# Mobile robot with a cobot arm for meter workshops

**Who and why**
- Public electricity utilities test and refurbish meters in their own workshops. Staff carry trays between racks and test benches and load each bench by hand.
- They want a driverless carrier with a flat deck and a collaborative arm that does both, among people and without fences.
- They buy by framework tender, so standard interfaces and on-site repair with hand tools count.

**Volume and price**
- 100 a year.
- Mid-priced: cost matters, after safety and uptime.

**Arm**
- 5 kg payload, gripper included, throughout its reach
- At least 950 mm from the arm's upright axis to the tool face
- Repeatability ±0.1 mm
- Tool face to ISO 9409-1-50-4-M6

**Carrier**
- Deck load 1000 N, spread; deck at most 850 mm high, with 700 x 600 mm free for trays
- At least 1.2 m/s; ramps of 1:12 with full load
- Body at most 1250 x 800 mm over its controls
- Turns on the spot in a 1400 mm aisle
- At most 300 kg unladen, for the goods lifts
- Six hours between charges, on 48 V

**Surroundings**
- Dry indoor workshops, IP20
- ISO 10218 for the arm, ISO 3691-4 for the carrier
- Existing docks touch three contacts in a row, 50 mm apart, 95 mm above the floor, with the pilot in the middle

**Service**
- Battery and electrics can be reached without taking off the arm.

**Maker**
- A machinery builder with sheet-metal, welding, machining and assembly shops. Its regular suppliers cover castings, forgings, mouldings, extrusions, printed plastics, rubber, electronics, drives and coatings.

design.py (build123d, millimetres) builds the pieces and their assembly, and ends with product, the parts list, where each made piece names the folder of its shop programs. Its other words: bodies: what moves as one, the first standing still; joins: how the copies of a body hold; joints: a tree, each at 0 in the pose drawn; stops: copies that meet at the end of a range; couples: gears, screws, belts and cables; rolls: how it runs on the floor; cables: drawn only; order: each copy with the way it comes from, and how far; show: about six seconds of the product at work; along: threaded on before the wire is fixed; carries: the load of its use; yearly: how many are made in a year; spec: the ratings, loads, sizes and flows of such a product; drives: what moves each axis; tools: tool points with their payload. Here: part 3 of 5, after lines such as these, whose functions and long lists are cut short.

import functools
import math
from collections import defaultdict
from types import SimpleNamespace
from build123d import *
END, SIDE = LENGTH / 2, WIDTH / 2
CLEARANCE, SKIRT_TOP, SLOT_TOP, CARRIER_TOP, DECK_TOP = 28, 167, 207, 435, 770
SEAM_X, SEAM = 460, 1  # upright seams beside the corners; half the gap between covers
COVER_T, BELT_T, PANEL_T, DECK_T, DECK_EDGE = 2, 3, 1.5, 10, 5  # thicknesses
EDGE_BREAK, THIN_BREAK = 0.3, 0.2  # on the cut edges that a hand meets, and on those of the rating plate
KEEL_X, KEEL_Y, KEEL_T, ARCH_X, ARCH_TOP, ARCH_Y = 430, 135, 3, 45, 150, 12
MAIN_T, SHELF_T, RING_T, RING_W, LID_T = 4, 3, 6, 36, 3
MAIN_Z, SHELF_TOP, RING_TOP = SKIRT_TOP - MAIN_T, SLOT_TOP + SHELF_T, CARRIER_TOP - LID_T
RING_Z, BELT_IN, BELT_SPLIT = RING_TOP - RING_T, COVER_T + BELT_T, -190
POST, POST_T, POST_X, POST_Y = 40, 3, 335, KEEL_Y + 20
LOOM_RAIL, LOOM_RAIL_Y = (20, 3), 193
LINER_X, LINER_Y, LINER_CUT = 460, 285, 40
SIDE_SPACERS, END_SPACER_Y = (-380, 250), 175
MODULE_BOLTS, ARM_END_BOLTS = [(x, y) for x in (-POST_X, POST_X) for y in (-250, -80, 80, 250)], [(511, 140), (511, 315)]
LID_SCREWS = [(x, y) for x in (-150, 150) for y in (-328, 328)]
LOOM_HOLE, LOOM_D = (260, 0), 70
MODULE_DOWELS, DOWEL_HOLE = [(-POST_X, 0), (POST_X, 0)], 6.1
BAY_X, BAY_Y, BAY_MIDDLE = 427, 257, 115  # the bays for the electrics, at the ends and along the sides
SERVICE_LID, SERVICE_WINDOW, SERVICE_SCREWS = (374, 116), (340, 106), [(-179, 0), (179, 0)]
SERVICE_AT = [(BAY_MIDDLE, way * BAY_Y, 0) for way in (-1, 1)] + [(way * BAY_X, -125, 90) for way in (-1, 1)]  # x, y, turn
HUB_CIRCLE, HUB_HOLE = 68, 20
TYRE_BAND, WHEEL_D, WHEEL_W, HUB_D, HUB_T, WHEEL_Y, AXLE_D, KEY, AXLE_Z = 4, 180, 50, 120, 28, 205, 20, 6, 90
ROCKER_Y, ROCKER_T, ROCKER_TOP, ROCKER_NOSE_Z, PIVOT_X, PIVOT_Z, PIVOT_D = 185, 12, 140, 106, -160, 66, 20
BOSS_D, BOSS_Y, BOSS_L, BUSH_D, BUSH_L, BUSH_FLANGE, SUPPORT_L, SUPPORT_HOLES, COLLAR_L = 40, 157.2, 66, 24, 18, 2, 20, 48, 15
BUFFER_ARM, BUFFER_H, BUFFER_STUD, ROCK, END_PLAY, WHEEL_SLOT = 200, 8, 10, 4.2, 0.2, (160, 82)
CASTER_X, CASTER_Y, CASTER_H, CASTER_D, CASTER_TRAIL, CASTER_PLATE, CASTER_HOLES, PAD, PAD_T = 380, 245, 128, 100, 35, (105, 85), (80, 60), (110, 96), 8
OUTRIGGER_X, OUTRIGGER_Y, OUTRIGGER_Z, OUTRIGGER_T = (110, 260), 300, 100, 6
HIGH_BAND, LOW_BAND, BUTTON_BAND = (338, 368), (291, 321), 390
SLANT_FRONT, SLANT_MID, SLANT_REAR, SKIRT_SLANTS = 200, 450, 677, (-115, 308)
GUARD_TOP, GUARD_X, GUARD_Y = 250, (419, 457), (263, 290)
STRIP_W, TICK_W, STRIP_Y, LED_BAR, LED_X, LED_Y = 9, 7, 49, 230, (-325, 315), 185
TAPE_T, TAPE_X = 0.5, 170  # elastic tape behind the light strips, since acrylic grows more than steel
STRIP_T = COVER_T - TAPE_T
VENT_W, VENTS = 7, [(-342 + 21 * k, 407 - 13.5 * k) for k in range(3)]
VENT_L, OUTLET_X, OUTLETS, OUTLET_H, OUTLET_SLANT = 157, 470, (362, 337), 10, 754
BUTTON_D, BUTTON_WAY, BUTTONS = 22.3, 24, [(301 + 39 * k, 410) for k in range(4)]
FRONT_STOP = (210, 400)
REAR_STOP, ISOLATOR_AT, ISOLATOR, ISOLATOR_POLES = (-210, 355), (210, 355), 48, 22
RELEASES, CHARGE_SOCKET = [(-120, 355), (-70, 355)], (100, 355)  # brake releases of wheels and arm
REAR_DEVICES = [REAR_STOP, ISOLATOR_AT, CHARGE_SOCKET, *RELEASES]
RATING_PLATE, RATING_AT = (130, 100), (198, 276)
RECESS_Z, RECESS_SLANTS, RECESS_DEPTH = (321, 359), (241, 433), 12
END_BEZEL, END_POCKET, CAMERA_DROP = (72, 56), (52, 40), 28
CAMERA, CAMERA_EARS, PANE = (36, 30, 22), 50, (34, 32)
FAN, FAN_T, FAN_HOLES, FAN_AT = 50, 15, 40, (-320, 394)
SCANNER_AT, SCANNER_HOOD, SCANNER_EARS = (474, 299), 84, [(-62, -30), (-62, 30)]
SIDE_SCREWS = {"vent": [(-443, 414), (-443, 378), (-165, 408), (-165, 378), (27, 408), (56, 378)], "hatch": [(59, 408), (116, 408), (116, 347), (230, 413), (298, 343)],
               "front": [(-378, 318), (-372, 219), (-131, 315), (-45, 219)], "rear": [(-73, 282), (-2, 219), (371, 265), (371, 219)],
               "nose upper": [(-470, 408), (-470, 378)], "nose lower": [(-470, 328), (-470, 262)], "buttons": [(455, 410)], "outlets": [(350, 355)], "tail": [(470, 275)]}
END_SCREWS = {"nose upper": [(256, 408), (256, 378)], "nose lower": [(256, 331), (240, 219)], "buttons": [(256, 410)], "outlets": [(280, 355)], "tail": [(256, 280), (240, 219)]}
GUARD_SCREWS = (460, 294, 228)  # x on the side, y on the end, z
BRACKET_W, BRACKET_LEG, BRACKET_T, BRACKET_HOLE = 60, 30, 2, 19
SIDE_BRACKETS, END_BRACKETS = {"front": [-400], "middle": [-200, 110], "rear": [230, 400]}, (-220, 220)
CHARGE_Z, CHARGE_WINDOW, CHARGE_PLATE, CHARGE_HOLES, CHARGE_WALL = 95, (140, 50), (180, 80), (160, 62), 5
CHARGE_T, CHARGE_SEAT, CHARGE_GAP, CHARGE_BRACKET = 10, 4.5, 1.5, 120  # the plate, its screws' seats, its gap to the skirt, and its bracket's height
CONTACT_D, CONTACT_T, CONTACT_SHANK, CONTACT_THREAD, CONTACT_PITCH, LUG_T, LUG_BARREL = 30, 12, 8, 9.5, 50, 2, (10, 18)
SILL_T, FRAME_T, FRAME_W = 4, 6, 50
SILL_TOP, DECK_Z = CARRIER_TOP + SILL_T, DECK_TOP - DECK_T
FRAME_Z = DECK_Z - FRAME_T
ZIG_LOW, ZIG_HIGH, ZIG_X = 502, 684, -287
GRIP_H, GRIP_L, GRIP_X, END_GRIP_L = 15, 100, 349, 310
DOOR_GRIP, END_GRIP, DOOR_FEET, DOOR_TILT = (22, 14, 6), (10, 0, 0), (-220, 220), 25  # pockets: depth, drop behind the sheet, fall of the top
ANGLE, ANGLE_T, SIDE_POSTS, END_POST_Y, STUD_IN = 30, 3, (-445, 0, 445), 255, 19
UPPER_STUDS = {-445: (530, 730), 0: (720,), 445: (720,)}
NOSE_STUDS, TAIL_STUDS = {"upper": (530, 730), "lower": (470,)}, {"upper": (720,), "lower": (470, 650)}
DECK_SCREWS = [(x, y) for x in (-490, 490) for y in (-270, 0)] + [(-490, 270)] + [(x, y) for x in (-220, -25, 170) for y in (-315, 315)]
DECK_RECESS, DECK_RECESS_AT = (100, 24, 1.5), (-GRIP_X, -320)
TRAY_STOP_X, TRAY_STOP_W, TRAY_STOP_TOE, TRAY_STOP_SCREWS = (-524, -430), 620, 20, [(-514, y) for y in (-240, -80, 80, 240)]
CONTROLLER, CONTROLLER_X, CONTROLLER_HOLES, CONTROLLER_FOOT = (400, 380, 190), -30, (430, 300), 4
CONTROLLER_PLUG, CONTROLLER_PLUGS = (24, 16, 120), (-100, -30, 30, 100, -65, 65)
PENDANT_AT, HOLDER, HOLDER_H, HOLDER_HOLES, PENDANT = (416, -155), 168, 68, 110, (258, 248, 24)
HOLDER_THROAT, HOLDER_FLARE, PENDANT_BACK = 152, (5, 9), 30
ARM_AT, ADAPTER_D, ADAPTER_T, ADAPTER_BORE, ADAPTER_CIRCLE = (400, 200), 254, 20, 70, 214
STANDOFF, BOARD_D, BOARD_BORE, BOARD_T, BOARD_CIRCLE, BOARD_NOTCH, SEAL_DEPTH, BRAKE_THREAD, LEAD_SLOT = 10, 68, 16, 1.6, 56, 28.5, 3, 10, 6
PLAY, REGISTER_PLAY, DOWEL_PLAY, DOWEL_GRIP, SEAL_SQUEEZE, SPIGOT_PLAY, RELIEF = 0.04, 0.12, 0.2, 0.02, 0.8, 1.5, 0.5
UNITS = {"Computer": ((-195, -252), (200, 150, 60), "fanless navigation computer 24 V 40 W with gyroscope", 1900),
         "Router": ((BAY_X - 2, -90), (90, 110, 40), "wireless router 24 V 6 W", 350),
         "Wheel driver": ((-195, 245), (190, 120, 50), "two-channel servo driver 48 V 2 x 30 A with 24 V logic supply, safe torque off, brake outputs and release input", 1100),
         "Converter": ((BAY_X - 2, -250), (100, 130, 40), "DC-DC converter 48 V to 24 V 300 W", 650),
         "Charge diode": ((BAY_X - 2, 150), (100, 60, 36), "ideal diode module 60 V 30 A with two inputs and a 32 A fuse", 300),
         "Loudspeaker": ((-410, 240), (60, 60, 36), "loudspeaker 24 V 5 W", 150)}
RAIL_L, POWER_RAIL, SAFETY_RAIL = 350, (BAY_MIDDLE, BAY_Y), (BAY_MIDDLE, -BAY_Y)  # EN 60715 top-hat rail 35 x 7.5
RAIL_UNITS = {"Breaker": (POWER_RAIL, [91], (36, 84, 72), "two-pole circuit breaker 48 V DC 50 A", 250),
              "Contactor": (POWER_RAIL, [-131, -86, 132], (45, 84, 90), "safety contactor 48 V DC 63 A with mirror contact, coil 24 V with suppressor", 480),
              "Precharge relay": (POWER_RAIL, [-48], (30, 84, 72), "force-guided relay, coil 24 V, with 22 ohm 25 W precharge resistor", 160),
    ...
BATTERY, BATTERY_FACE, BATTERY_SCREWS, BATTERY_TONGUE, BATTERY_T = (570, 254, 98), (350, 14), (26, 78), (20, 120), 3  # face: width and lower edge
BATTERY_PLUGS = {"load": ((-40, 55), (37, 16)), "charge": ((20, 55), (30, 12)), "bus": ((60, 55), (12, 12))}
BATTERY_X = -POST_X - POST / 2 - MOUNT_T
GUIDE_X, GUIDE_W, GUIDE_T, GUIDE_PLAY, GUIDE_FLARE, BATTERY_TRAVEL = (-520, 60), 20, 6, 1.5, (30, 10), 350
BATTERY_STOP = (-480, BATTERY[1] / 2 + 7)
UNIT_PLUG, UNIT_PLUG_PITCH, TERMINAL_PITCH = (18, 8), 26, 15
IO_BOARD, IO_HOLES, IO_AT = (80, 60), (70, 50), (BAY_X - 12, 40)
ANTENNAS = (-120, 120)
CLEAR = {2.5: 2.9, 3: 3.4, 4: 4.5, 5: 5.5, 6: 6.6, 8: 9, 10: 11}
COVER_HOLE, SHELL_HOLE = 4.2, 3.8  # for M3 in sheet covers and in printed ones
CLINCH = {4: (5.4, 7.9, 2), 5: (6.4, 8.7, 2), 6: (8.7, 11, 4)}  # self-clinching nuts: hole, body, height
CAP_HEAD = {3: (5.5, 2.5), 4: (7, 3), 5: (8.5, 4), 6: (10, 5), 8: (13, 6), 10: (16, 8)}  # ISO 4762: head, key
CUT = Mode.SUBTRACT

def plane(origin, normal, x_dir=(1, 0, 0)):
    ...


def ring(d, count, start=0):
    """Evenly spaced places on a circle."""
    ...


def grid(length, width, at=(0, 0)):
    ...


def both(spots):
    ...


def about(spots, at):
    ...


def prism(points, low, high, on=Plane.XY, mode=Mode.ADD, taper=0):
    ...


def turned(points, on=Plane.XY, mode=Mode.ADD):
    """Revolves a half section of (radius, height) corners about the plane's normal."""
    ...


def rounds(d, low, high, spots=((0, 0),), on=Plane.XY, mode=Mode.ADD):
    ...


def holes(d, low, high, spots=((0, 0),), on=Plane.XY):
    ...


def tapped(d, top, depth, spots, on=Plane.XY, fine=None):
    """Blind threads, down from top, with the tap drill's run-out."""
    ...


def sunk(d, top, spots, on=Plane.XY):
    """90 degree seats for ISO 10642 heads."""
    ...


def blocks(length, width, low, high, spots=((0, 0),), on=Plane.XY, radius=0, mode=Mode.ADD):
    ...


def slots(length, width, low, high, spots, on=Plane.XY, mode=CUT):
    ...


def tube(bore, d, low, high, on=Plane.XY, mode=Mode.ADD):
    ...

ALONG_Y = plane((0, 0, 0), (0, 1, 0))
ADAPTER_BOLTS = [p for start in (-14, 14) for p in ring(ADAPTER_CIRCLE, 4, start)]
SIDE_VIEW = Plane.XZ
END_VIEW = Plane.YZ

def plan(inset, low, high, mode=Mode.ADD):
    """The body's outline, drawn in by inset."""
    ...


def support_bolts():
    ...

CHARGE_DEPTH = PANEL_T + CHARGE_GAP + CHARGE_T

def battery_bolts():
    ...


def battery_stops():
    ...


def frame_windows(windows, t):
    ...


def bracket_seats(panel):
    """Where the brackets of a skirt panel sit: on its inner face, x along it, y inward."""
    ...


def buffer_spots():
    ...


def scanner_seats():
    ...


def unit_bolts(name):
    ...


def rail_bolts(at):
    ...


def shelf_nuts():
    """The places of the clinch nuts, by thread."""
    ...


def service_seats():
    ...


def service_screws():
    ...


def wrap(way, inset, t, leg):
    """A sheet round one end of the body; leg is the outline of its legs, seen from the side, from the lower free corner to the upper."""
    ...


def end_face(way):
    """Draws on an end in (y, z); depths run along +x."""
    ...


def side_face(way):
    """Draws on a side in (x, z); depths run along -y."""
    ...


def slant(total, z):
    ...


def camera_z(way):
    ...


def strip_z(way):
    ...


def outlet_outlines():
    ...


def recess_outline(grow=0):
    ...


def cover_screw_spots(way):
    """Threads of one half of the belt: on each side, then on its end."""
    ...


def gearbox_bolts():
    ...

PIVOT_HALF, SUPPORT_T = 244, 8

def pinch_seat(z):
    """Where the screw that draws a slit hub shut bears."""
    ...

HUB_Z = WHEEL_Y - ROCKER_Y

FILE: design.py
def wheel_hub_section():
    r, bore = HUB_D / 2, AXLE_D / 2
    return [(bore + 0.5, 0), (r - 1, 0), (r, 1), (r, WHEEL_W - 1), (r - 1, WHEEL_W), (r - 7, WHEEL_W), (r - 10, HUB_T), (bore + 0.5, HUB_T), (bore, HUB_T - 0.5), (bore, 0.5)]


KEYWAY_TO = AXLE_D / 2 + 2.8  # DIN 6885


def make_wheel_hub():
    with BuildPart() as part:
        turned(wheel_hub_section())
        blocks(KEYWAY_TO, KEY, 0, HUB_T, [(KEYWAY_TO / 2, 0)], mode=CUT)
        holes(HUB_HOLE, 0, HUB_T, ring(HUB_CIRCLE, 6))
    return part.part


def make_tyre():
    with BuildPart() as part:
        turned([(HUB_D / 2 + TYRE_BAND, 0), (WHEEL_D / 2, 0, 4), (WHEEL_D / 2, WHEEL_W, 4), (HUB_D / 2 + TYRE_BAND, WHEEL_W)])
    return part.part


def make_caster_plate():
    """Origin: the middle of the top face."""
    with BuildPart() as part:
        blocks(*CASTER_PLATE, -4, 0, radius=8)
        holes(CLEAR[8], -4, 0, grid(*CASTER_HOLES))
        turned([(0, -4), (30, -4), (30, -13), (10, -13), (10, -18.1), (18, -18.1), (18, -21), (0, -21)])
    return part.part


CASTER_AXLE = (CASTER_TRAIL, CASTER_D / 2 - CASTER_H)


def make_caster_fork():
    x, z = CASTER_AXLE
    with BuildPart() as part:
        tube(20.06, 62, -18.05, -13.05)
        for low, high in ((16.2, 20), (-20, -16.2)):
            prism([(-23, -18.05), (-23, -26), (x - 6, z - 12, 8), (x + 14, z - 12, 8), (23, -18.05)], low, high, SIDE_VIEW)
        holes(36.4, -22, -18.05)
        rounds(12, -23, 23, [CASTER_AXLE], SIDE_VIEW)
    return part.part


def make_caster_wheel():
    r = CASTER_D / 2
    with BuildPart() as part:
        turned([(6.03, -16), (14, -16), (14, -9), (r - 12, -9), (r - 10, -15), (r, -15, 4), (r, 15, 4), (r - 10, 15), (r - 12, 9), (14, 9), (14, 16), (6.03, 16)])
    return part.part


# ======== Skirt and carrier covers. Flat covers are drawn in (x, z).

def make_skirt(way):
    total = SKIRT_SLANTS[way > 0] + way * SEAM
    with BuildPart() as part:
        wrap(way, 0, PANEL_T, [slant(total, CLEARANCE), slant(total, SKIRT_TOP)])
        if way > 0:
            blocks(*CHARGE_WINDOW, -9, 9, [(0, CHARGE_Z)], end_face(way), 6, CUT)
    return part.part


def dressed(blank, t):
    """A sheet piece with the edges of its outline and openings broken on both faces."""
    with BuildPart() as part:
        add(blank)
        normals = defaultdict(list)
        for face in part.faces():
            for edge in face.edges():
                if not edge.is_closed and abs(edge.length - t) > 0.01:
                    normals[edge].append(face.normal_at(edge @ 0.5))
        chamfer([edge for edge, sides in normals.items() if sides[0].dot(sides[-1]) < 0.5], EDGE_BREAK)
    return part.part


def make_flat(points, t, spots=(), d=COVER_HOLE):
    with BuildPart() as part:
        prism(points, 0, t)
        if spots:
            holes(d, 0, t, spots)
    return part.part


def between(left, right, low, high):
    """A field between two slanted seams."""
    return [slant(left + SEAM, low), slant(right - SEAM, low), slant(right - SEAM, high), slant(left + SEAM, high)]


def make_skirt_panel():
    return make_flat(between(*SKIRT_SLANTS, CLEARANCE, SKIRT_TOP), PANEL_T)


def bracket(width):
    t, leg = BRACKET_T, BRACKET_LEG
    prism([(0, -leg), (t, -leg), (t, -t, t), (leg, -t), (leg, 0), (0, 0, 2 * t)], -width / 2, width / 2, END_VIEW)


def make_skirt_bracket():
    with BuildPart() as part:
        bracket(BRACKET_W)
        holes(CLINCH[4][0], -BRACKET_T, 0, [(0, BRACKET_HOLE)])
    return part.part


def make_vent_cover():
    low, right = HIGH_BAND[1], SLANT_MID - SEAM
    with BuildPart() as part:
        add(make_flat([(SEAM - SEAM_X, low), slant(right, low), slant(right, CARRIER_TOP), (SEAM - SEAM_X, CARRIER_TOP)], COVER_T, SIDE_SCREWS["vent"]))
        slots(VENT_L, VENT_W, 0, COVER_T, VENTS)
    return part.part


def make_side_hatch():
    return make_flat(between(SLANT_MID, SLANT_REAR, LOW_BAND[1], CARRIER_TOP), COVER_T, SIDE_SCREWS["hatch"])


def lower_cover(way, scanner):
    """The outline of a lower side cover; beside a scanner its corner makes room for the guard."""
    top, total, x = (LOW_BAND if way > 0 else HIGH_BAND)[0], SLANT_FRONT + way * SEAM, way * (SEAM_X - SEAM)
    corner = [(x, GUARD_TOP + SEAM), (way * (GUARD_X[1] - SEAM), GUARD_TOP + SEAM), (way * (GUARD_X[0] - SEAM), SLOT_TOP)] if scanner else [(x, SLOT_TOP)]
    return [slant(total, SLOT_TOP), slant(total, top), (x, top), *corner]


def make_lower_cover(way, scanner):
    return make_flat(lower_cover(way, scanner), COVER_T, SIDE_SCREWS["rear" if way > 0 else "front"])


def wrap_holes(way, name):
    holes(COVER_HOLE, -SIDE, SIDE, SIDE_SCREWS[name], SIDE_VIEW)
    holes(COVER_HOLE, -9, 9, both(END_SCREWS[name]), end_face(way))


def make_nose_cover():
    with BuildPart() as part:
        wrap(-1, 0, COVER_T, [(-SEAM_X - SEAM, HIGH_BAND[1]), (-SEAM_X - SEAM, CARRIER_TOP)])
        wrap_holes(-1, "nose upper")
        holes(BUTTON_D, -9, 9, [FRONT_STOP], end_face(-1))
    return part.part


def make_end_cover(way):
    """The lower cover of an end, notched for the camera and for the scanner's guard."""
    top = (LOW_BAND if way > 0 else HIGH_BAND)[0]
    with BuildPart() as part:
        wrap(way, 0, COVER_T, [(way * (SEAM_X + SEAM), SLOT_TOP), (way * (SEAM_X + SEAM), top)])
        wrap_holes(way, "tail" if way > 0 else "nose lower")
        blocks(END_BEZEL[0] + 1, END_BEZEL[1] + 1, -9, 9, [(0, camera_z(way))], end_face(way), mode=CUT)
        prism([(way * y, z) for y, z in ((GUARD_Y[0] - SEAM, SLOT_TOP), (SIDE + 1, SLOT_TOP), (SIDE + 1, GUARD_TOP + SEAM), (GUARD_Y[1] - SEAM, GUARD_TOP + SEAM))], -90, 90, end_face(way), CUT)
    return part.part


def make_scanner_guard():
    with BuildPart() as part:
        wrap(-1, 0, COVER_T, [(-GUARD_X[0], SLOT_TOP), (-GUARD_X[1], GUARD_TOP)])
        prism([(-GUARD_Y[0], SLOT_TOP), (-SIDE - 1, SLOT_TOP), (-SIDE - 1, GUARD_TOP), (-GUARD_Y[1], GUARD_TOP)], -END - 1, 0, END_VIEW, Mode.INTERSECT)
        holes(COVER_HOLE, -9, 9, [(-GUARD_SCREWS[0], GUARD_SCREWS[2])], side_face(-1))
        holes(COVER_HOLE, -9, 9, [(-GUARD_SCREWS[1], GUARD_SCREWS[2])], end_face(-1))
    return part.part


def make_button_band():
    with BuildPart() as part:
        wrap(1, 0, COVER_T, [slant(SLANT_REAR + SEAM, BUTTON_BAND), slant(SLANT_REAR + SEAM, CARRIER_TOP)])
        wrap_holes(1, "buttons")
        holes(BUTTON_D, -9, 9, BUTTONS, side_face(-1))
    return part.part


def make_outlet_band():
    with BuildPart() as part:
        wrap(1, 0, COVER_T, [slant(SLANT_REAR + SEAM, LOW_BAND[1]), slant(SLANT_REAR + SEAM, BUTTON_BAND - SEAM)])
        wrap_holes(1, "outlets")
        holes(BUTTON_D, -9, 9, REAR_DEVICES, end_face(1))
        for points in outlet_outlines():
            prism(points, -SIDE, SIDE, SIDE_VIEW, CUT)
    return part.part


def make_light_strip(way):
    """A diffuser from the camera on an end, round the corner on the -y side, to a slanted tick at the side camera."""
    low, high = LOW_BAND if way > 0 else HIGH_BAND
    edge = (SLANT_MID if way > 0 else SLANT_FRONT) + way * SEAM
    back, z0, z1 = edge + way * TICK_W, strip_z(way) - STRIP_W / 2, strip_z(way) + STRIP_W / 2
    with BuildPart() as part:
        plan(0, low, high)
        plan(STRIP_T, low, high, CUT)
        prism([(way * (END + 1), z0), slant(back, z0), slant(back, low + 1), slant(edge, low + 1), slant(edge, high - 1), slant(back, high - 1), slant(back, z1), (way * (END + 1), z1)], STRIP_Y, SIDE + 1, SIDE_VIEW, Mode.INTERSECT)
    return part.part


def make_strip_tape():
    """A length off the roll, laid round a corner of the belt."""
    low, high = -STRIP_W / 2, STRIP_W / 2
    with BuildPart() as part:
        wrap(1, STRIP_T, TAPE_T, [(TAPE_X, low), (TAPE_X, high)])
        prism([(TAPE_X, -STRIP_Y), (TAPE_X, -SIDE), (END, -SIDE), (END, -STRIP_Y)], low, high, mode=Mode.INTERSECT)
    return part.part


def camera_mount(at):
    """Behind a bezel's floor: a window with a seat for the pane, and two bosses for the camera."""
    floor, ears = -RECESS_DEPTH, [(at[0] + x, at[1]) for x in (-CAMERA_EARS / 2, CAMERA_EARS / 2)]
    rounds(8, floor - 11, floor - 2, ears)
    holes(2.3, floor - 11, floor - 1.5, ears)
    blocks(PANE[0] + 0.8, PANE[1] + 0.8, floor - 2, floor, [at], mode=CUT)
    blocks(PANE[0] - 8, PANE[1] - 8, floor - 4, floor, [at], mode=CUT)


SIDE_CAMERA = (0, sum(RECESS_Z) / 2)


def make_side_bezel():
    with BuildPart() as part:
        prism(between(SLANT_FRONT, SLANT_MID, LOW_BAND[0] + 0.5, HIGH_BAND[1] - 0.5), -COVER_T, 0)
        prism(recess_outline(2), -RECESS_DEPTH - 3.5, -COVER_T)
        prism(recess_outline(), -RECESS_DEPTH, 0, mode=CUT)
        camera_mount(SIDE_CAMERA)
    return part.part


def make_end_bezel():
    with BuildPart() as part:
        blocks(END_BEZEL[0], END_BEZEL[1] - 1, -COVER_T, 0)
        blocks(END_BEZEL[0] - 9, END_POCKET[1] + 4, -RECESS_DEPTH - 3.5, -COVER_T, radius=2)
        blocks(*END_POCKET, -RECESS_DEPTH, 0, radius=2, mode=CUT)
        camera_mount((0, 0))
    return part.part


def make_plate(length, width, t, radius=0):
    with BuildPart() as part:
        blocks(length, width, 0, t, radius=radius)
    return part.part


def make_rating_plate():
    with BuildPart() as part:
        add(make_plate(*RATING_PLATE, 0.5, 3))
        chamfer(part.edges().group_by(Axis.Z)[-1], THIN_BREAK)
    return part.part


def make_camera():
    with BuildPart() as part:
        blocks(*CAMERA[:2], -CAMERA[2], 0, radius=4)
        slots(CAMERA_EARS + 9, 9, -2, 0, [(0, 0)], mode=Mode.ADD)
        rounds(16, 0, 6)
        holes(3.2, -2, 0, [(-CAMERA_EARS / 2, 0), (CAMERA_EARS / 2, 0)])
    return part.part


def make_push_button():
    with BuildPart() as part:
        turned([(0, -34), (9, -34), (9, -16), (11, -16), (11, 0), (13, 0), (12.5, 5, 1.5), (9, 5), (9, 9, 2), (0, 9)])
    return part.part


def make_stop_button():
    with BuildPart() as part:
        turned([(0, -44), (9.5, -44), (9.5, -16), (11, -16), (11, 1.5), (15, 1.5), (15, 16), (19, 19), (20, 34, 4), (0, 36)])
    return part.part


def make_panel_socket():
    """With its cap, or its angled plug."""
    with BuildPart() as part:
        turned([(0, -26), (9, -26), (9, -16), (11, -16), (11, 0), (14, 0), (14, 3), (12, 3), (12, 22, 3), (0, 22)])
    return part.part


def make_isolator():
    """Its body lies behind the wall; the knob passes through the hole."""
    with BuildPart() as part:
        blocks(ISOLATOR, ISOLATOR, -ISOLATOR, -BELT_IN, radius=4)
        turned([(0, -BELT_IN), (11, -BELT_IN), (11, 5), (10, 5), (10, 9), (0, 9)])
        slots(20, 7, 9, 24, [(0, 0)], mode=Mode.ADD)
        holes(6, -ISOLATOR, 4 - ISOLATOR, grid(ISOLATOR_POLES, ISOLATOR_POLES))
    return part.part


def make_fan():
    with BuildPart() as part:
        blocks(FAN, FAN, 0, FAN_T, radius=4)
        tube(22, FAN - 4, 0, FAN_T, mode=CUT)
        with Locations((0, 0, FAN_T / 2)), PolarLocations(17, 7):
            Box(14, 11, 1, rotation=(40, 0, 0))
        holes(CLEAR[4], 0, FAN_T, grid(FAN_HOLES, FAN_HOLES))
    return part.part


def make_light_bar():
    with BuildPart() as part:
        blocks(LED_BAR, 12, 0, 8)
        blocks(LED_BAR - 16, 6, 0, 4, mode=CUT)
    return part.part


def make_scanner():
    """Hangs head down, so that its hood looks out through the slot; +x is the middle of its fan."""
    r = SCANNER_HOOD / 2
    with BuildPart() as part:
        turned([(0, -38), (r - 5, -38, 2), (r, -6), (r, 0), (r + 4, 0), (r + 4, 48, 4), (0, 48)])
        blocks(52, 88, 0, 48, [(-27, 0)], radius=4)
        blocks(22, 76, 0, 5, [(-59, 0)], radius=4)
        holes(CLEAR[5], 0, 5, SCANNER_EARS)
    return part.part


def contact_spots():
    """Plus, minus, and the pilot between them that tells the dock."""
    return [(-CONTACT_PITCH, 0), (CONTACT_PITCH, 0), (0, 0)]


def make_charging_plate():
    """Insulates the contacts, which reach out through the skirt's window."""
    with BuildPart() as part:
        blocks(*CHARGE_PLATE, -CHARGE_T, 0, radius=8)
        blocks(*CHARGE_WINDOW, -CHARGE_T, -CHARGE_WALL, radius=6, mode=CUT)
        holes(CONTACT_SHANK + 0.4, -CHARGE_T, 0, contact_spots())
        holes(CLEAR[4] + 0.3, -CHARGE_T, 0, grid(*CHARGE_HOLES))
        holes(CAP_HEAD[4][0] + 1, -CHARGE_SEAT, 0, grid(*CHARGE_HOLES))
    return part.part


def contact_section():
    return [(0, -CHARGE_WALL), (CONTACT_SHANK / 2, -CHARGE_WALL), (CONTACT_SHANK / 2, 0), (CONTACT_D / 2, 0), (CONTACT_D / 2, CONTACT_T - 2), (CONTACT_D / 2 - 2, CONTACT_T), (0, CONTACT_T)]


def make_charging_contact():
    """Its shank passes through the plate, so that the screw draws the lug onto copper."""
    with BuildPart() as part:
        turned(contact_section())
        tapped(5, CHARGE_WALL, CONTACT_THREAD, [(0, 0)], plane((0, 0, 0), (0, 0, -1)))
    return part.part


def make_cable_lug(barrel):
    offset, length = LUG_BARREL
    with BuildPart() as part:
        slots(offset + 12, 12, 0, LUG_T, [(offset / 2, 0)], mode=Mode.ADD)
        rounds(barrel, 0, length, [(offset, 0)])
        holes(5.3, 0, LUG_T)
    return part.part


# ======== Electrical units

def make_unit(name):
    (x, y), (length, width, height), *_ = UNITS[name]
    with BuildPart() as part:
        blocks(length, width, 0, height, radius=3)
        blocks(length + 24, width, 0, 3, radius=3)
        holes(CLEAR[4] + 0.5, 0, 3, [(u - x, v - y) for u, v in unit_bolts(name)])
        blocks(length, 4, height - 8, height, [(0, 9 * k) for k in range(-int(width / 24), int(width / 24) + 1)], mode=CUT)
        blocks(*UNIT_PLUG, 10, 24, [(UNIT_PLUG_PITCH * k, -math.copysign(width + UNIT_PLUG[1], y) / 2) for k in range(-int(length / 70), int(length / 70) + 1)])
    return part.part


def make_rail():
    half = [(13.5, 0), (13.5, 6.5), (17.5, 6.5), (17.5, 7.5), (12.5, 7.5), (12.5, 1)]
    with BuildPart() as part:
        prism(half + [(-y, z) for y, z in half[::-1]], -RAIL_L / 2, RAIL_L / 2, END_VIEW)
        holes(CLEAR[4] + 0.7, 0, 1, rail_bolts((0, 0)))
    return part.part


def terminal_spots(name):
    length, width, _ = RAIL_UNITS[name][2]
    ways = length // TERMINAL_PITCH
    return [(TERMINAL_PITCH * (k - (ways - 1) / 2), row * 0.375 * width) for k in range(ways) for row in (-1, 1)]


def make_rail_unit(name):
    length, width, height = RAIL_UNITS[name][2]
    half = [(0, 7.5), (17.5, 7.5), (17.5, 6.5), (15, 6.5), (15, 4), (width / 2, 4), (width / 2, 0.7 * height), (width / 4, 0.7 * height), (width / 4, height), (0, height)]
    with BuildPart() as part:
        prism(half[1:-1] + [(-y, z) for y, z in half[-2:0:-1]], 0.5 - length / 2, length / 2 - 0.5, END_VIEW)
        holes(6, 0.7 * height - 4, 0.7 * height, terminal_spots(name))
    return part.part


def make_battery():
    """A drawer: it slides out through the front. Origin: on its front plate's inner face, level with the battery's underside."""
    (length, width, height), (face, low), t = BATTERY, BATTERY_FACE, BATTERY_T
    with BuildPart() as part:
        blocks(length, width, 0, height, [(length / 2, 0)])
        blocks(*BATTERY_TONGUE, 0, t, [(length + BATTERY_TONGUE[0] / 2 - 1, 0)], radius=5)
        blocks(face, height - low, -t, 0, [(0, (height + low) / 2)], END_VIEW, 4)
        holes(CLEAR[6] + 1, -t, 0, battery_bolts(), END_VIEW)
        for at, size in BATTERY_PLUGS.values():
            blocks(*size, -t - 24, -t, [at], END_VIEW, 3)
        lug = BATTERY_STOP[0] + CAP_HEAD[6][0] / 2 + BATTERY_TRAVEL - BATTERY_X
        blocks(20, 2 * BATTERY_STOP[1], GUIDE_T + 1, GUIDE_T + 7, [(lug + 10, 0)])  # lugs that meet the stop screws
        for y in (-105, 105):  # handles
            prism([(-t, 18), (-t - 32, 18, 10), (-t - 32, height - 4, 10), (-t, height - 4), (-t, height - 12), (-t - 24, height - 12), (-t - 24, 26), (-t, 26)], y - 5, y + 5, SIDE_VIEW)
    return part.part


def make_interface_board():
    with BuildPart() as part:
        blocks(*IO_BOARD, 0, BOARD_T)
        holes(3.2, 0, BOARD_T, grid(*IO_HOLES))
    return part.part


def make_grommet(hole, wall):
    """Pushed in from above; origin: the top of the wall."""
    with BuildPart() as part:
        turned([(hole / 2 - 4, 2), (hole / 2 + 3, 2), (hole / 2 + 3, 0), (hole / 2, 0), (hole / 2, -wall), (hole / 2 + 0.8, -wall), (hole / 2 - 1, -wall - 3), (hole / 2 - 4, -wall - 3)])
    return part.part


def controller_bolts():
    return grid(*CONTROLLER_HOLES, (CONTROLLER_X, 0))


def make_arm_controller():
    length, width, height = CONTROLLER
    with BuildPart() as part:
        blocks(length, width, 0, height, radius=6)
        blocks(CONTROLLER_HOLES[0] + 24, width - 40, 0, CONTROLLER_FOOT, radius=6)
        holes(CLEAR[6] + 0.4, 0, CONTROLLER_FOOT, grid(*CONTROLLER_HOLES))
        rounds(CONTROLLER_PLUG[0], length / 2, length / 2 + CONTROLLER_PLUG[1], [(y, CONTROLLER_PLUG[2]) for y in CONTROLLER_PLUGS], END_VIEW)
        for way in (-1, 1):
            slots(120, 6, way * (width / 2 - 3), way * (width / 2 + 1), [(x, z) for x in (-90, 90) for z in range(50, 150, 16)], SIDE_VIEW)
    return part.part


# ======== Cabinet

def door_pins():
    return [(x, way * (SIDE - PANEL_T - BRACKET_HOLE)) for way in (-1, 1) for x in DOOR_FEET]

def make_cabinet_sill():
    x, y = END - 36, SIDE - 38
    with BuildPart() as part:
        plan(0.5, 0, SILL_T)
        frame_windows([(-x, -360, -y, y), (-225, 165, -y, y), (360, x, -y, 85), (360, 462, 135, y), (215, 310, -60, 60)], SILL_T)
        blocks(SERVICE_LID[0] + 6, 2 * (y - BAY_Y), 0, SILL_T, [spot[:2] for spot in SERVICE_AT[:2]], radius=15, mode=CUT)
        holes(DOWEL_HOLE, 0, SILL_T, MODULE_DOWELS[1:])
        slots(12, DOWEL_HOLE, 0, SILL_T, MODULE_DOWELS[:1])
        holes(6 - DOWEL_GRIP, 0, SILL_T, door_pins())
        holes(CLEAR[6] + 1, 0, SILL_T, MODULE_BOLTS + ARM_END_BOLTS)
        holes(12, 0, SILL_T, LID_SCREWS)
        holes(CLINCH[6][0], 0, SILL_T, controller_bolts())
    return part.part


def make_cabinet_crown():
    x, y = END - FRAME_W, SIDE - FRAME_W
    with BuildPart() as part:
        plan(PANEL_T, 0, FRAME_T)
        frame_windows([(-x, -POST_X - 22, -y, y), (22 - POST_X, 268, -y, y), (200, POST_X - 22, -y, 78), (POST_X + 22, x, -y, 78)], FRAME_T)
        holes(5, 0, FRAME_T, DECK_SCREWS)
        holes(6, 0, FRAME_T, about(ADAPTER_BOLTS, ARM_AT))
        holes(ADAPTER_BORE, 0, FRAME_T, [ARM_AT])
    return part.part


def holder_bolts():
    return about(grid(HOLDER_HOLES, HOLDER_HOLES), PENDANT_AT)


def make_deck():
    with BuildPart() as part:
        plan(0, 0, DECK_T)
        fillet(part.edges().group_by(Axis.Z)[-1], DECK_EDGE)
        holes(CLEAR[5], 0, DECK_T, DECK_SCREWS)
        sunk(5, DECK_T, DECK_SCREWS)
        holes(CLEAR[6], 0, DECK_T, about(ADAPTER_BOLTS, ARM_AT))
        holes(ADAPTER_BORE, 0, DECK_T, [ARM_AT])
        holes(4, 0, DECK_T, holder_bolts() + TRAY_STOP_SCREWS)
        holes(BUTTON_D, 0, DECK_T, [PENDANT_AT])
        slots(*DECK_RECESS[:2], DECK_T - DECK_RECESS[2], DECK_T, [DECK_RECESS_AT])
        chamfer(part.edges(Select.LAST).group_by(Axis.Z)[-1], EDGE_BREAK)
    return part.part


def make_tray_stop():
    """Trays meet its upright face; its top falls to the front at 45 degrees, so that nothing stays on it."""
    (x0, x1), t = TRAY_STOP_X, COVER_T
    bend, lean = x0 + TRAY_STOP_TOE, t * math.tan(math.pi / 8)
    rise = x1 - bend
    with BuildPart() as part:
        prism([(x0, 0), (bend + lean, 0, 2 * t), (x1 - t, rise - t * math.sqrt(2), t), (x1 - t, 0.5), (x1, 0.5), (x1, rise + t, 2 * t), (bend, t, t), (x0, t)], -TRAY_STOP_W / 2, TRAY_STOP_W / 2, SIDE_VIEW)
        holes(CLEAR[4] + 0.5, 0, t, TRAY_STOP_SCREWS)
    return part.part


POST_H, STUD_HOLE, MAGNET_D, MAGNET_SEAT = FRAME_Z - SILL_TOP, 5.2, 15, 15.03


def make_panel_post(studs, magnets):
    """An angle; the panel lies against its face y = 0."""
    with BuildPart() as part:
        prism([(0, 0), (ANGLE, 0), (ANGLE, ANGLE_T), (ANGLE_T, ANGLE_T), (ANGLE_T, ANGLE), (0, ANGLE)], 0, POST_H)
        for d, heights in ((STUD_HOLE, studs), (MAGNET_SEAT, magnets)):
            if heights:
                holes(d, -ANGLE_T, 0, [(STUD_IN, z - SILL_TOP) for z in heights], SIDE_VIEW)
    return part.part


def zigzag(lift):
    """The seam across a side of the cabinet, from front to rear."""
    x, lean = SEAM_X - 1.5 * SEAM, lift * math.tan(math.pi / 8)
    return [(-x, ZIG_LOW + lift), (ZIG_X - lean, ZIG_LOW + lift), (ZIG_X + ZIG_HIGH - ZIG_LOW - lean, ZIG_HIGH + lift), (x, ZIG_HIGH + lift)]


def side_studs():
    return [(x, z) for x, heights in UPPER_STUDS.items() for z in heights]


def make_side_panel():
    seam = zigzag(SEAM / 2)
    return make_flat(seam + [(seam[-1][0], DECK_Z), (seam[0][0], DECK_Z)], PANEL_T, side_studs(), 4)


GRIPS = [(-GRIP_X, ZIG_LOW), (GRIP_X, ZIG_HIGH)]


def make_side_door():
    seam = zigzag(-SEAM / 2)
    with BuildPart() as part:
        prism(seam + [(seam[-1][0], SILL_TOP), (seam[0][0], SILL_TOP)], 0, PANEL_T)
        blocks(GRIP_L, 2 * GRIP_H, 0, PANEL_T, GRIPS, mode=CUT)
    return part.part


def make_door_foot():
    """Stands on the sill, over a pin: it carries the door and finds its place."""
    with BuildPart() as part:
        bracket(40)
        slots(10, 7.5, -BRACKET_T, 0, [(BRACKET_HOLE, 0)], Plane.XY.rotated((0, 0, 90)))
    return part.part


def make_door_magnet():
    """Its collar lies behind the post, and takes the door's pull."""
    with BuildPart() as part:
        rounds(MAGNET_D, 0, ANGLE_T)
        rounds(MAGNET_D + 3, ANGLE_T, ANGLE_T + 1.5)
    return part.part


def end_studs(way, half):
    return both([(END_POST_Y, z) for z in (TAIL_STUDS if way > 0 else NOSE_STUDS)[half]])


def make_end_panel(way, half):
    seam, x = ZIG_HIGH if way > 0 else ZIG_LOW, way * (SEAM_X + 1.5 * SEAM)
    low, high = (seam + SEAM / 2, DECK_Z) if half == "upper" else (SILL_TOP, seam - SEAM / 2)
    with BuildPart() as part:
        wrap(way, 0, PANEL_T, [(x, low), (x, high)])
        holes(4, -9, 9, end_studs(way, half), end_face(way))
        if half == "lower":
            blocks(END_GRIP_L, 2 * GRIP_H, -9, 9, [(0, seam)], end_face(way), mode=CUT)
        elif way > 0:
            holes(16.3, -9, 9, [(y, TAIL_STUDS[half][0]) for y in ANTENNAS], end_face(way))
    return part.part


def make_grip_pocket(length, depth, drop, fall):
    """Bonded behind a grip slot; origin: the middle of the slot's upper edge.
    On a door the fingers hook behind the sheet, and the top falls away so that the door can tilt out."""
    back, floor = -depth - 2, -GRIP_H - drop
    with BuildPart() as part:
        prism([(-0.5, 0), (-0.5 - fall, back), (floor - 6, back), (floor - 6, 0)], -length / 2 - 6, length / 2 + 6, END_VIEW)
        blocks(length, -2 * floor, -depth, 0, mode=CUT)
    return part.part


def make_antenna():
    with BuildPart() as part:
        turned([(0, -14), (8, -14), (8, 0), (22, 0), (20, 12, 6), (0, 13)])
    return part.part


# ======== Teach pendant and its holder. Origin: the middle of the underside.

def make_pendant_holder():
    with BuildPart() as part:
        blocks(HOLDER, HOLDER, 0, HOLDER_H, radius=4)
        blocks(HOLDER - 6, HOLDER - 6, 4, HOLDER_H, radius=2, mode=CUT)
        blocks(HOLDER + 2, HOLDER + 2, 14, 16, mode=CUT)
        blocks(HOLDER - 2.4, HOLDER - 2.4, 14, 16, radius=3)
        blocks(HOLDER - 6, HOLDER - 6, 14, 16, radius=2, mode=CUT)
        flare, lead = HOLDER_FLARE  # a funnel leads the pendant's back into the throat
        blocks(HOLDER - 4, HOLDER - 4, HOLDER_H - lead - 6, HOLDER_H, radius=2)
        blocks(HOLDER_THROAT, HOLDER_THROAT, 4, HOLDER_H, mode=CUT)
        prism(ring(HOLDER_THROAT * math.sqrt(2), 4, 45), HOLDER_H - lead, HOLDER_H, mode=CUT, taper=-math.degrees(math.atan2(flare, lead)))
        for y, width, low in ((56, 44, 8), (8, 14, 22)):  # pen pocket and cable clip
            blocks(10, width, low, HOLDER_H - 8, [(-HOLDER / 2 - 4, y)], radius=2)
        blocks(5, 38, 11, HOLDER_H, [(-HOLDER / 2 - 3.5, 56)], mode=CUT)
        holes(CLEAR[4] + 0.5, 0, 4, grid(HOLDER_HOLES, HOLDER_HOLES))
        holes(70, 0, 4)
    return part.part


STICK_AT, HOOD_AT = (86, -18), (-56, 84)


def make_pendant():
    length, width, height = PENDANT
    with BuildPart() as part:
        blocks(length, width, 0, height, radius=46)
        fillet(part.edges().filter_by(Plane.XY), 9)
        blocks(HOLDER_THROAT - 1, HOLDER_THROAT - 1, -PENDANT_BACK, 0, radius=12)
        blocks(150, 170, height - 2, height, [(-22, -24)], radius=4, mode=CUT)  # screen
        blocks(130, 14, -2, height + 2, [(-8, 6 - width / 2)], radius=4)  # rubber edge
        blocks(46, 44, height, height + 7, [(-2, 86)], radius=5)  # keys
        prism([(-24, height), (24, height), (22, height + 24, 12), (-22, height + 40), (-26, height + 38), (-20, height + 26)], -20, 20, plane((*HOOD_AT, 0), (-1, -1, 0), (1, -1, 0)))  # hood of the stop button
        stick = plane((*STICK_AT, 0), (-1, -1, 0), (1, -1, 0))
        prism([(-39, height), (-39, height + 29, 8), (0, height + 21), (39, height + 29, 8), (39, height), (33, height), (33, height + 22, 4), (0, height + 14), (-33, height + 22, 4), (-33, height)], -4, 4, stick)  # guard
        turned([(0, height), (9, height), (5, height + 12), (14, height + 24, 2), (0, height + 26)], Plane((STICK_AT[0] + 14, STICK_AT[1] + 14, 0)))  # joystick
        prism([(-16, 0), (22, 0), (8, -54, 6), (-8, -54), (-8, -46), (3, -46), (11, -8), (-2, -8), (-4, -44), (-16, -44)], -14, 14, plane((106, -70, 0), (-1, -1, 0), (1, -1, 0)))  # hand strap
    return part.part


# ======== Layout, in the order of assembly. Screws and nuts on metal threads go in with thread lock: medium, and weak on those of covers.

PLACES, BODIES, JOINS, JOINTS, COUPLES, DRIVES, STOPS, WHEELS, CABLES = defaultdict(list), defaultdict(list, frame=[]), [], [], [], [], [], [], []
UP, DOWN, HOME = (0, 0, 1), (0, 0, -1), Location()
FLIP = Rot(180, 0, 0)


def point(frame, *at):
    return [round(v, 4) for v in (frame * Pos(*at)).position]


def heading(frame, way=UP):
    return [round(v, 7) for v in (frame * Pos(*way)).position - frame.position]


def copies(name, body, *places):
    first = len(PLACES[name])
    PLACES[name] += places
    names = [f"{name}-{first + k + 1}" for k in range(len(places))]
    BODIES[body] += names
    return names


def join(names, other, how):
    JOINS.extend([name, other, how] for name in ([names] if isinstance(names, str) else names))


def hinge(name, on, moves, frame, axis=UP, **more):
    JOINTS.append({"name": name, "type": "hinge", "on": on, "moves": moves, "at": point(frame, 0, 0, 0), "axis": heading(frame, axis), **more})


class Steps(list):
    """The steps that build one group."""

    def together(self, names, way=None, travel=60, **more):
        self.append({"put": list(names), **({"from": list(way), "travel": travel} if way else {}), **more})
        return names

    def put(self, name, body, places, way=None, travel=60, to=None, how=None, **more):
        many = isinstance(places, list)
        names = self.together(copies(name, body, *(places if many else [places])), way, travel, **more)
        if to:
            join(names, to, how)
        return names if many else names[0]

    def screws(self, name, body, frame, spots, z=0, travel=60):
        return self.put(name, body, [frame * Pos(x, y, z) for x, y in spots], heading(frame), travel)

    def group(self, name, steps, way=None, travel=60, **more):
        self.append({"group": name, "steps": list(steps)})
        self.together([f"@{name}"], way, travel, **more)


ORDER = Steps()


def on_side(way, depth=0):
    """For what is drawn in (x, z) and lies depth under the skin: +z is outward on the -y side, inward on the other."""
    return Location(SIDE_VIEW.offset(-way * (SIDE - depth)))


def out_of_side(way, x, z, depth=0):
    return Location(plane((x, way * (SIDE - depth), z), (0, way, 0), (-way, 0, 0)))


def out_of_end(way, y, z, depth=0):
    return Location(plane((way * (END - depth), y, z), (way, 0, 0), (0, way, 0)))


def flat_on_side(way, t):
    return on_side(way, t if way < 0 else 0)


def chassis():
    """The welded frame: MIG fillets, stitched on the thin plates."""
    s = Steps()
    keel = s.put("Keel", "frame", Pos(0, 0, CLEARANCE))
    walls = s.put("Bulkhead", "frame", [Pos(x, 0, CLEARANCE + KEEL_T) * Location(END_VIEW) for x in (-KEEL_X, KEEL_X - KEEL_T)], UP, 200, keel, "weld")
    join(s.put("Charging bracket", "frame", out_of_end(1, 0, CHARGE_Z, CHARGE_DEPTH), (1, 0, 0), 40, keel, "weld"), walls[1], "weld")
    beam = s.put("Caster beam", "frame", Pos(CASTER_X - ROCKER_T / 2, 0) * Location(END_VIEW), (0, 1, 0), 460, keel, "weld")
    s.put("Caster pad", "frame", [Pos(CASTER_X, way * CASTER_Y, CASTER_H) for way in (-1, 1)], DOWN, 100, beam, "weld")
    ribs = [beam]
    for way in (-1, 1):
        ribs += s.put("Outrigger", "frame", [Location(plane((x - way * OUTRIGGER_T / 2, way * KEEL_Y, OUTRIGGER_Z), (way, 0, 0), (0, way, 0))) for x in OUTRIGGER_X], (0, way, 0), 60, keel, "weld")
    main = s.put("Main plate", "frame", Pos(0, 0, MAIN_Z), UP, 80, keel, "weld")
    join(ribs, main, "weld")
    posts = s.put("Post", "frame", [Pos(x, y, SKIRT_TOP) for x, y in grid(2 * POST_X, 2 * POST_Y)], UP, 60, main, "weld")
    inset = PANEL_T + POST / 2
    spacers = [Pos(x, inset - LINER_Y, SKIRT_TOP) for x in SIDE_SPACERS] + [Pos(LINER_X - inset, END_SPACER_Y, SKIRT_TOP) * Rot(0, 0, 90)]
    stubs = s.put("Liner post", "frame", [Rot(0, 0, turn) * at for turn in (0, 180) for at in spacers], UP, 60, main, "weld")
    plate = Steps()
    shelf = plate.put("Shelf", "frame", Pos(0, 0, SLOT_TOP))
    for d, spots in shelf_nuts().items():
        plate.put(f"Clinch nut M{d}", "frame", [Pos(x, y, SLOT_TOP) * FLIP for x, y in spots], DOWN, 20, shelf, "press")
    s.group("shelf", plate, UP, 260)
    join([keel] + posts + stubs, shelf, "weld")
    for way, post in zip((-1, 1), posts):
        s.put("Battery mount", "frame", Pos(BATTERY_X, way * POST_Y, SHELF_TOP) * Location(END_VIEW), (-1, 0, 0), 40, post, "weld")
    s.put("Battery clip", "frame", Pos(BATTERY_X + BATTERY[0] + 6, 0, SHELF_TOP) * Location(END_VIEW), UP, 40, shelf, "weld")
    s.put("Battery guide", "frame", [Pos(0, 0, SHELF_TOP), Pos(0, 0, SHELF_TOP + GUIDE_T) * FLIP], UP, 240, shelf, "weld")
    bar = Location(plane(((POST + LOOM_RAIL[1]) / 2 - POST_X, -POST_Y - POST / 2, SHELF_TOP + BATTERY[2] + 2 + LOOM_RAIL[0] / 2), (0, 1, 0), UP))
    join(posts[:2], s.put("Battery bar", "frame", bar, (1, 0, 0), 40), "weld")  # it holds the drawn battery down
    plate = Steps()
    top = plate.put("Top ring", "frame", Pos(0, 0, RING_Z))
    plate.put("Loom rail", "frame", [Pos(-POST_X - POST / 2, way * LOOM_RAIL_Y, RING_Z - LOOM_RAIL[1] / 2) * Location(END_VIEW) for way in (-1, 1)], DOWN, 30, top, "weld")
    s.group("top ring", plate, UP)
    join(posts, top, "weld")
    for name, way in (("Front belt", -1), ("Rear belt", 1)):
        join([shelf, top], s.put(name, "frame", HOME, (way, 0, 0), 760), "weld")
    return s


def caster(steps, name, body, x, y):
    at, swivel, wheel = Pos(x, y, CASTER_H), f"{name} swivel", f"{name} wheel"
    axle = at * Pos(CASTER_AXLE[0], 0, CASTER_AXLE[1]) * Location(ALONG_Y)
    parts = steps.together(copies("Caster plate", body, at) + copies("Caster fork", swivel, at) + copies("Caster wheel", wheel, axle), DOWN, 120)
    steps.screws("Cap screw M8x12", body, at * FLIP, grid(*CASTER_HOLES), 4, 120)
    hinge(swivel, body, swivel, at * Pos(0, 0, -15))
    hinge(wheel, swivel, wheel, axle)
    WHEELS.append([wheel, parts[2]])


def rocker(side, way):
    """One rocker with its gear motor, wheel and caster."""
    s, body, wheel, out, inward = Steps(), f"{side} rocker", f"{side} wheel", (0, way, 0), (0, -way, 0)
    pivot = Location(plane((PIVOT_X, way * BOSS_Y, PIVOT_Z), out))
    hinge(body, "frame", body, Pos(PIVOT_X, way * (BOSS_Y + BOSS_L / 2), PIVOT_Z), (0, 1, 0), range=[-ROCK, ROCK], holds_by="load")  # the floor sets it
    beam = s.put("Rocker", body, Pos(PIVOT_X, way * ROCKER_Y + ROCKER_T * (way > 0), PIVOT_Z) * Location(SIDE_VIEW))
    boss = s.put("Pivot boss", body, pivot, out, 80, beam, "weld")
    s.put("Caster pad", body, Pos(-CASTER_X, way * CASTER_Y, CASTER_H), DOWN, 100, beam, "weld")
    for end in (pivot * FLIP, pivot * Pos(0, 0, BOSS_L)):
        s.put("Pivot bush", body, end, heading(end), 30, boss, "press")
    face = Location(plane((0, way * ROCKER_Y, AXLE_Z), out, (-way, 0, 0)))
    motor, shaft = s.together(copies("Wheel motor", body, face) + copies("Wheel motor shaft", wheel, face), inward, 80)
    s.screws("Cap screw M6x25", body, face, gearbox_bolts(), ROCKER_T)
    w = Steps()
    hub = w.put("Wheel hub", wheel, face * Pos(0, 0, HUB_Z))
    band, tyre = w.together(copies("Tyre band", wheel, face * Pos(0, 0, HUB_Z)) + copies("Tyre", wheel, face * Pos(0, 0, HUB_Z)), out)
    join(band, hub, "glue")  # retaining compound
    s.group(wheel, w, out)
    s.put("Wheel washer", wheel, face * Pos(0, 0, HUB_Z + HUB_T), out)
    s.screws("Cap screw M6x16", wheel, face, [(0, 0)], HUB_Z + HUB_T + 3)
    hinge(wheel, body, wheel, face * Pos(0, 0, -20), (0, 0, way))
    WHEELS.append([wheel, tyre])
    DRIVES.append({"joint": wheel, "by": [motor, shaft], "rated": 24, "peak": 70, "speed": 900, "brake": True})
    caster(s, f"{side} front caster", body, -CASTER_X, way * CASTER_Y)
    STOPS.extend({"joint": body, "at": turn * ROCK, "between": [beam, f"Buffer-{2 - turn + (way > 0)}"]} for turn in (1, -1))
    return s


def shaft_support(seat, way):
    """Bolted through a wall of the keel."""
    support = ORDER.put("Shaft support", "frame", seat, (0, way, 0), 240)
    ORDER.screws("Cap screw M6x20", "frame", seat, support_bolts(), SUPPORT_T, 240)
    ORDER.put("Lock nut M6", "frame", [seat * FLIP * Pos(x, y, KEEL_T) for x, y in support_bolts()], **from_above((0, -way * 70)))
    return support


def pinch(frame, z):
    screw = frame * pinch_seat(z).location
    ORDER.put("Cap screw M4x12", "frame", screw, path=[heading(screw, (0, 0, 50)), [0, 0, -120]])


def running_gear():
    s, beyond = ORDER, BOSS_L / 2 + BUSH_FLANGE + END_PLAY
    s.put("Buffer", "frame", [Pos(x, y, MAIN_Z) for x, y in buffer_spots()], DOWN, 160)
    seats, supports = [Location(plane((PIVOT_X, way * KEEL_Y, PIVOT_Z), (0, way, 0))) for way in (-1, 1)], []
    for side, way, seat in zip(("right", "left"), (-1, 1), seats):
        supports.append(shaft_support(seat, way))
        s.group(f"{side} rocker", rocker(side, way), DOWN, 200)
        caster(s, f"{side} rear caster", "frame", CASTER_X, way * CASTER_Y)
    shaft = s.put("Pivot shaft", "frame", Location(plane((PIVOT_X, -PIVOT_HALF, PIVOT_Z), (0, 1, 0))), (0, -1, 0), 620)
    join(supports, shaft, "clamp")
    for way, seat in zip((-1, 1), seats):
        collar = Location(plane((PIVOT_X, way * (BOSS_Y + BOSS_L / 2 + beyond), PIVOT_Z), (0, way, 0), DOWN))
        s.put("Shaft collar", "frame", collar, (0, way, 0), 140, shaft, "clamp")
        pinch(collar, COLLAR_L / 2)
        pinch(seat, SUPPORT_L - COLLAR_L / 2)


def from_above(*moves):
    """The way out of the body: these level moves, then up between the bars of the frame."""
    return {"path": [[*move, 0] for move in moves] + [[0, 0, 400]]}


def lowered(*moves, lift=45):
    return {"path": [[0, 0, lift], *from_above(*moves)["path"]]}


def electrics():
    s, shelf = ORDER, Pos(0, 0, SHELF_TOP)
    for turn in (0, 180):
        frame = Rot(0, 0, turn)
        s.put("Slot liner", "frame", frame * Pos(0, 0, SKIRT_TOP + 0.5), heading(frame, (0, -1, 0)), 620)
        z = (SKIRT_TOP + SLOT_TOP) / 2
        s.screws("Liner screw", "frame", frame * Location(SIDE_VIEW), [(x, z) for x in SIDE_SPACERS], LINER_Y, 90)
        s.screws("Liner screw", "frame", frame * Location(END_VIEW), [(END_SPACER_Y, z)], LINER_X, 90)
    for way, seat in zip((-1, 1), scanner_seats()):
        s.put("Safety scanner", "frame", seat, **lowered((-way * 10, -way * 230), (-way * 24, 0), lift=70))
        s.screws("Cap screw M5x10", "frame", seat, SCANNER_EARS, 5, 240)
    for way in (-1, 1):
        inside = out_of_side(way, *FAN_AT, BELT_IN) * FLIP
        s.put("Fan stud", "frame", [inside * Pos(x, y, -BELT_T) for x, y in grid(FAN_HOLES, FAN_HOLES)], (0, way, 0), 30, "Front belt-1", "press")
        s.put("Fan", "frame", inside, **from_above((0, -way * 60), (80, 0)))
        s.put("Nut M4", "frame", [inside * Pos(x, y, FAN_T) for x, y in grid(FAN_HOLES, FAN_HOLES)], **from_above((0, -way * 60), (80, 0)))
        for end, belt in ((-1, "Front belt-1"), (1, "Rear belt-1")):
            s.put("Light bar", "frame", out_of_side(way, LED_X[end > 0], strip_z(end), BELT_IN) * FLIP, to=belt, how="glue", **from_above((0, -way * 60), (-end * 200, 0)))
            s.put("Light bar", "frame", out_of_end(end, way * LED_Y, strip_z(end), BELT_IN) * FLIP, to=belt, how="glue", **from_above((-end * 70, 0)))
    for at in (POWER_RAIL, SAFETY_RAIL):
        rail = Steps()
        bar = rail.put("Rail", "frame", shelf * Pos(*at))
        for x, name in sorted((x, name) for name, (on, spots, *_) in RAIL_UNITS.items() for x in spots if on == at):
            rail.put(name, "frame", shelf * Pos(at[0] + x, at[1]), (1, 0, 0), RAIL_L, bar, "clamp")  # it clips on
        s.group(bar.lower(), rail, UP, 400)
        s.screws("Button screw M4x6", "frame", shelf, rail_bolts(at), 1, 240)
    for name, (at, *_) in UNITS.items():
        s.put(name, "frame", shelf * Pos(*at), **lowered((0, -at[1])))
        s.screws("Button screw M4x8", "frame", shelf, unit_bolts(name), 3, 240)
    s.screws("Standoff", "frame", shelf, grid(*IO_HOLES, IO_AT), 0, 240)
    s.put("Interface board", "frame", shelf * Pos(*IO_AT, STANDOFF), UP, 240)
    s.screws("Cap screw M3x6", "frame", shelf, grid(*IO_HOLES, IO_AT), STANDOFF + BOARD_T, 240)
    drawer = shelf * Pos(BATTERY_X, 0)
    s.put("Battery", "frame", drawer, (-1, 0, 0), BATTERY[0] + 240)
    s.screws("Cap screw M6x10", "frame", drawer * Location(END_VIEW) * Rot(0, 180, 0), battery_bolts(), BATTERY_T, 240)
    s.screws("Cap screw M6x10", "frame", shelf, battery_stops(), GUIDE_T, 240)
    frame, plate = out_of_end(1, 0, CHARGE_Z, CHARGE_DEPTH - CHARGE_T), Steps()
    plate.put("Charging plate", "frame", frame)
    plate.put("Charging contact", "frame", [frame * Pos(x, y) for x, y in contact_spots()], (1, 0, 0))
    for name, spots in (("Cable lug", contact_spots()[:2]), ("Pilot lug", contact_spots()[2:])):
        plate.put(name, "frame", [frame * FLIP * Pos(x, y, CHARGE_WALL) * Rot(0, 0, 90) for x, y in spots], (-1, 0, 0), 30)
    plate.screws("Cap screw M5x10", "frame", frame * FLIP, contact_spots(), CHARGE_WALL + LUG_T)
    s.group("charging plate", plate, (1, 0, 0))
    s.screws("Cap screw M4x12", "frame", frame, grid(*CHARGE_HOLES), -CHARGE_SEAT)


def bezel(name, place, frame, belt):
    """A bezel with its pane and camera, bonded to the belt; frame: the middle of the camera's window."""
    s = Steps()
    shell = s.put(name, "frame", place)
    s.put("Camera window", "frame", frame * Pos(0, 0, -RECESS_DEPTH - 2), heading(frame), 30, shell, "glue")
    seat = frame * Pos(0, 0, -RECESS_DEPTH - 11)
    s.put("Camera", "frame", seat, heading(frame, DOWN), 30)
    s.screws("Tapping screw", "frame", seat * FLIP, [(-CAMERA_EARS / 2, 0), (CAMERA_EARS / 2, 0)], 2)
    ORDER.group(shell.lower(), s, heading(frame))
    join(shell, belt, "glue")


def panel_device(name, frame, *moves):
    ORDER.put(name, "frame", frame, heading(frame), 70)
    ORDER.put("Button nut", "frame", frame * FLIP * Pos(0, 0, BELT_IN), **from_above(*moves))


def skirt_brackets(steps, sheet, seats):
    for seat in seats:
        s = Steps()
        angle = s.put("Skirt bracket", "frame", seat)
        s.put("Clinch nut M4", "frame", seat * Pos(0, BRACKET_HOLE, -BRACKET_T) * FLIP, DOWN, 20, angle, "press")
        steps.group(angle.lower(), s, heading(seat, (0, 1, 0)), 40)
        join(angle, sheet, "weld")


def covers():
    s = ORDER
    for panel, way in (("front", -1), ("rear", 1)):
        skirt = Steps()
        sheet = skirt.put(f"{panel.title()} skirt", "frame", HOME)
        skirt_brackets(skirt, sheet, bracket_seats(panel))
        s.group(f"{panel} skirt", skirt, (way, 0, 0), 460)
    for way in (-1, 1):
        skirt = Steps()
        sheet = skirt.put("Skirt panel", "frame", flat_on_side(way, PANEL_T))
        skirt_brackets(skirt, sheet, bracket_seats("middle")[way > 0::2])
        s.group(sheet.lower(), skirt, (0, way, 0))
    for seat in (seat for panel in SIDE_BRACKETS for seat in bracket_seats(panel)):  # a key reaches them through the scanner slot
        s.put("Skirt screw", "frame", seat * Pos(0, BRACKET_HOLE, MAIN_T), path=[[0, 0, 20], heading(seat, (0, -60, 0))])
    for way, name in ((-1, "Right bezel"), (1, "Left bezel")):
        bezel(name, on_side(way) * (FLIP if way > 0 else HOME), out_of_side(way, *SIDE_CAMERA), "Rear belt-1")
    for way, name, belt in ((-1, "front", "Front belt-1"), (1, "rear", "Rear belt-1")):
        bezel("End bezel", out_of_end(way, 0, camera_z(way)), out_of_end(way, 0, camera_z(way)), belt)
        for side, hand in ((-1, "Right"), (1, "Left")):
            tape = s.put("Strip tape", "frame", Location(plane((0, 0, strip_z(way)), (0, 0, -way * side), (way, 0, 0))), (way, side, 0), 40, belt, "glue")
            s.put(f"{hand} {name} light strip", "frame", HOME, (way, side, 0), 40, tape, "glue")
        s.put("Scanner guard", "frame", Rot(0, 0, 180 * (way > 0)), (way, way, 0))
        s.put("Cover screw", "frame", out_of_side(way, way * GUARD_SCREWS[0], GUARD_SCREWS[2]), (0, way, 0))
        s.put("Cover screw", "frame", out_of_end(way, way * GUARD_SCREWS[1], GUARD_SCREWS[2]), (way, 0, 0))
    for name, way in (("Nose cover", -1), ("Front cover", -1), ("Button band", 1), ("Outlet band", 1), ("Rear cover", 1)):
        s.put(name, "frame", HOME, (way, 0, 0), 320)
    for way, hand in ((-1, "Right"), (1, "Left")):
        for name in ("Vent cover", "Side hatch", f"{hand} front cover", f"{hand} rear cover"):
            s.put(name, "frame", flat_on_side(way, COVER_T), (0, way, 0))
        s.put("Cover screw", "frame", [out_of_side(way, *p) for spots in SIDE_SCREWS.values() for p in spots], (0, way, 0))
        s.put("Cover screw", "frame", [out_of_end(way, *p) for p in cover_screw_spots(way)[1]], (way, 0, 0))
    s.put("Rating plate", "frame", out_of_end(-1, *RATING_AT), (-1, 0, 0), 20, "Front cover-1", "glue")
    for spot in BUTTONS:
        panel_device("Push button", out_of_side(-1, *spot), (0, 70), (-170, 0))
    for way, spot in ((-1, FRONT_STOP), (1, REAR_STOP)):
        s.put("Stop plate", "frame", out_of_end(way, *spot), (way, 0, 0))
        panel_device("Stop button", out_of_end(way, *spot), (-way * 70, 0))
    s.put("Isolator", "frame", out_of_end(1, *ISOLATOR_AT), **from_above((-70, 0)))
    s.put("Button nut", "frame", out_of_end(1, *ISOLATOR_AT), (1, 0, 0))
    for name, spot in zip(("Release button", "Release button", "Charging socket"), [*RELEASES, CHARGE_SOCKET]):
        panel_device(name, out_of_end(1, *spot), (-70, 0))
    s.put("Dowel 6x16", "frame", [Pos(x, y, RING_Z) for x, y in MODULE_DOWELS], UP, 30, "Top ring-1", "press")
    plate = Steps()
    lid = plate.put("Top plate", "frame", Pos(0, 0, RING_TOP))
    plate.put("Clinch nut M4", "frame", [Pos(x, y, RING_TOP) * FLIP for x, y in service_screws()], DOWN, 20, lid, "press")
    s.group("top plate", plate, UP)
    s.put("Service lid", "frame", [Pos(0, 0, CARRIER_TOP) * seat for seat in service_seats()], UP)
    s.screws("Button screw M4x8", "frame", HOME, service_screws(), CARRIER_TOP + COVER_T)
    s.put("Loom grommet", "frame", Pos(*LOOM_HOLE, CARRIER_TOP), UP, 20, lid, "snap")
    s.screws("Button screw M4x8", "frame", HOME, LID_SCREWS, CARRIER_TOP)
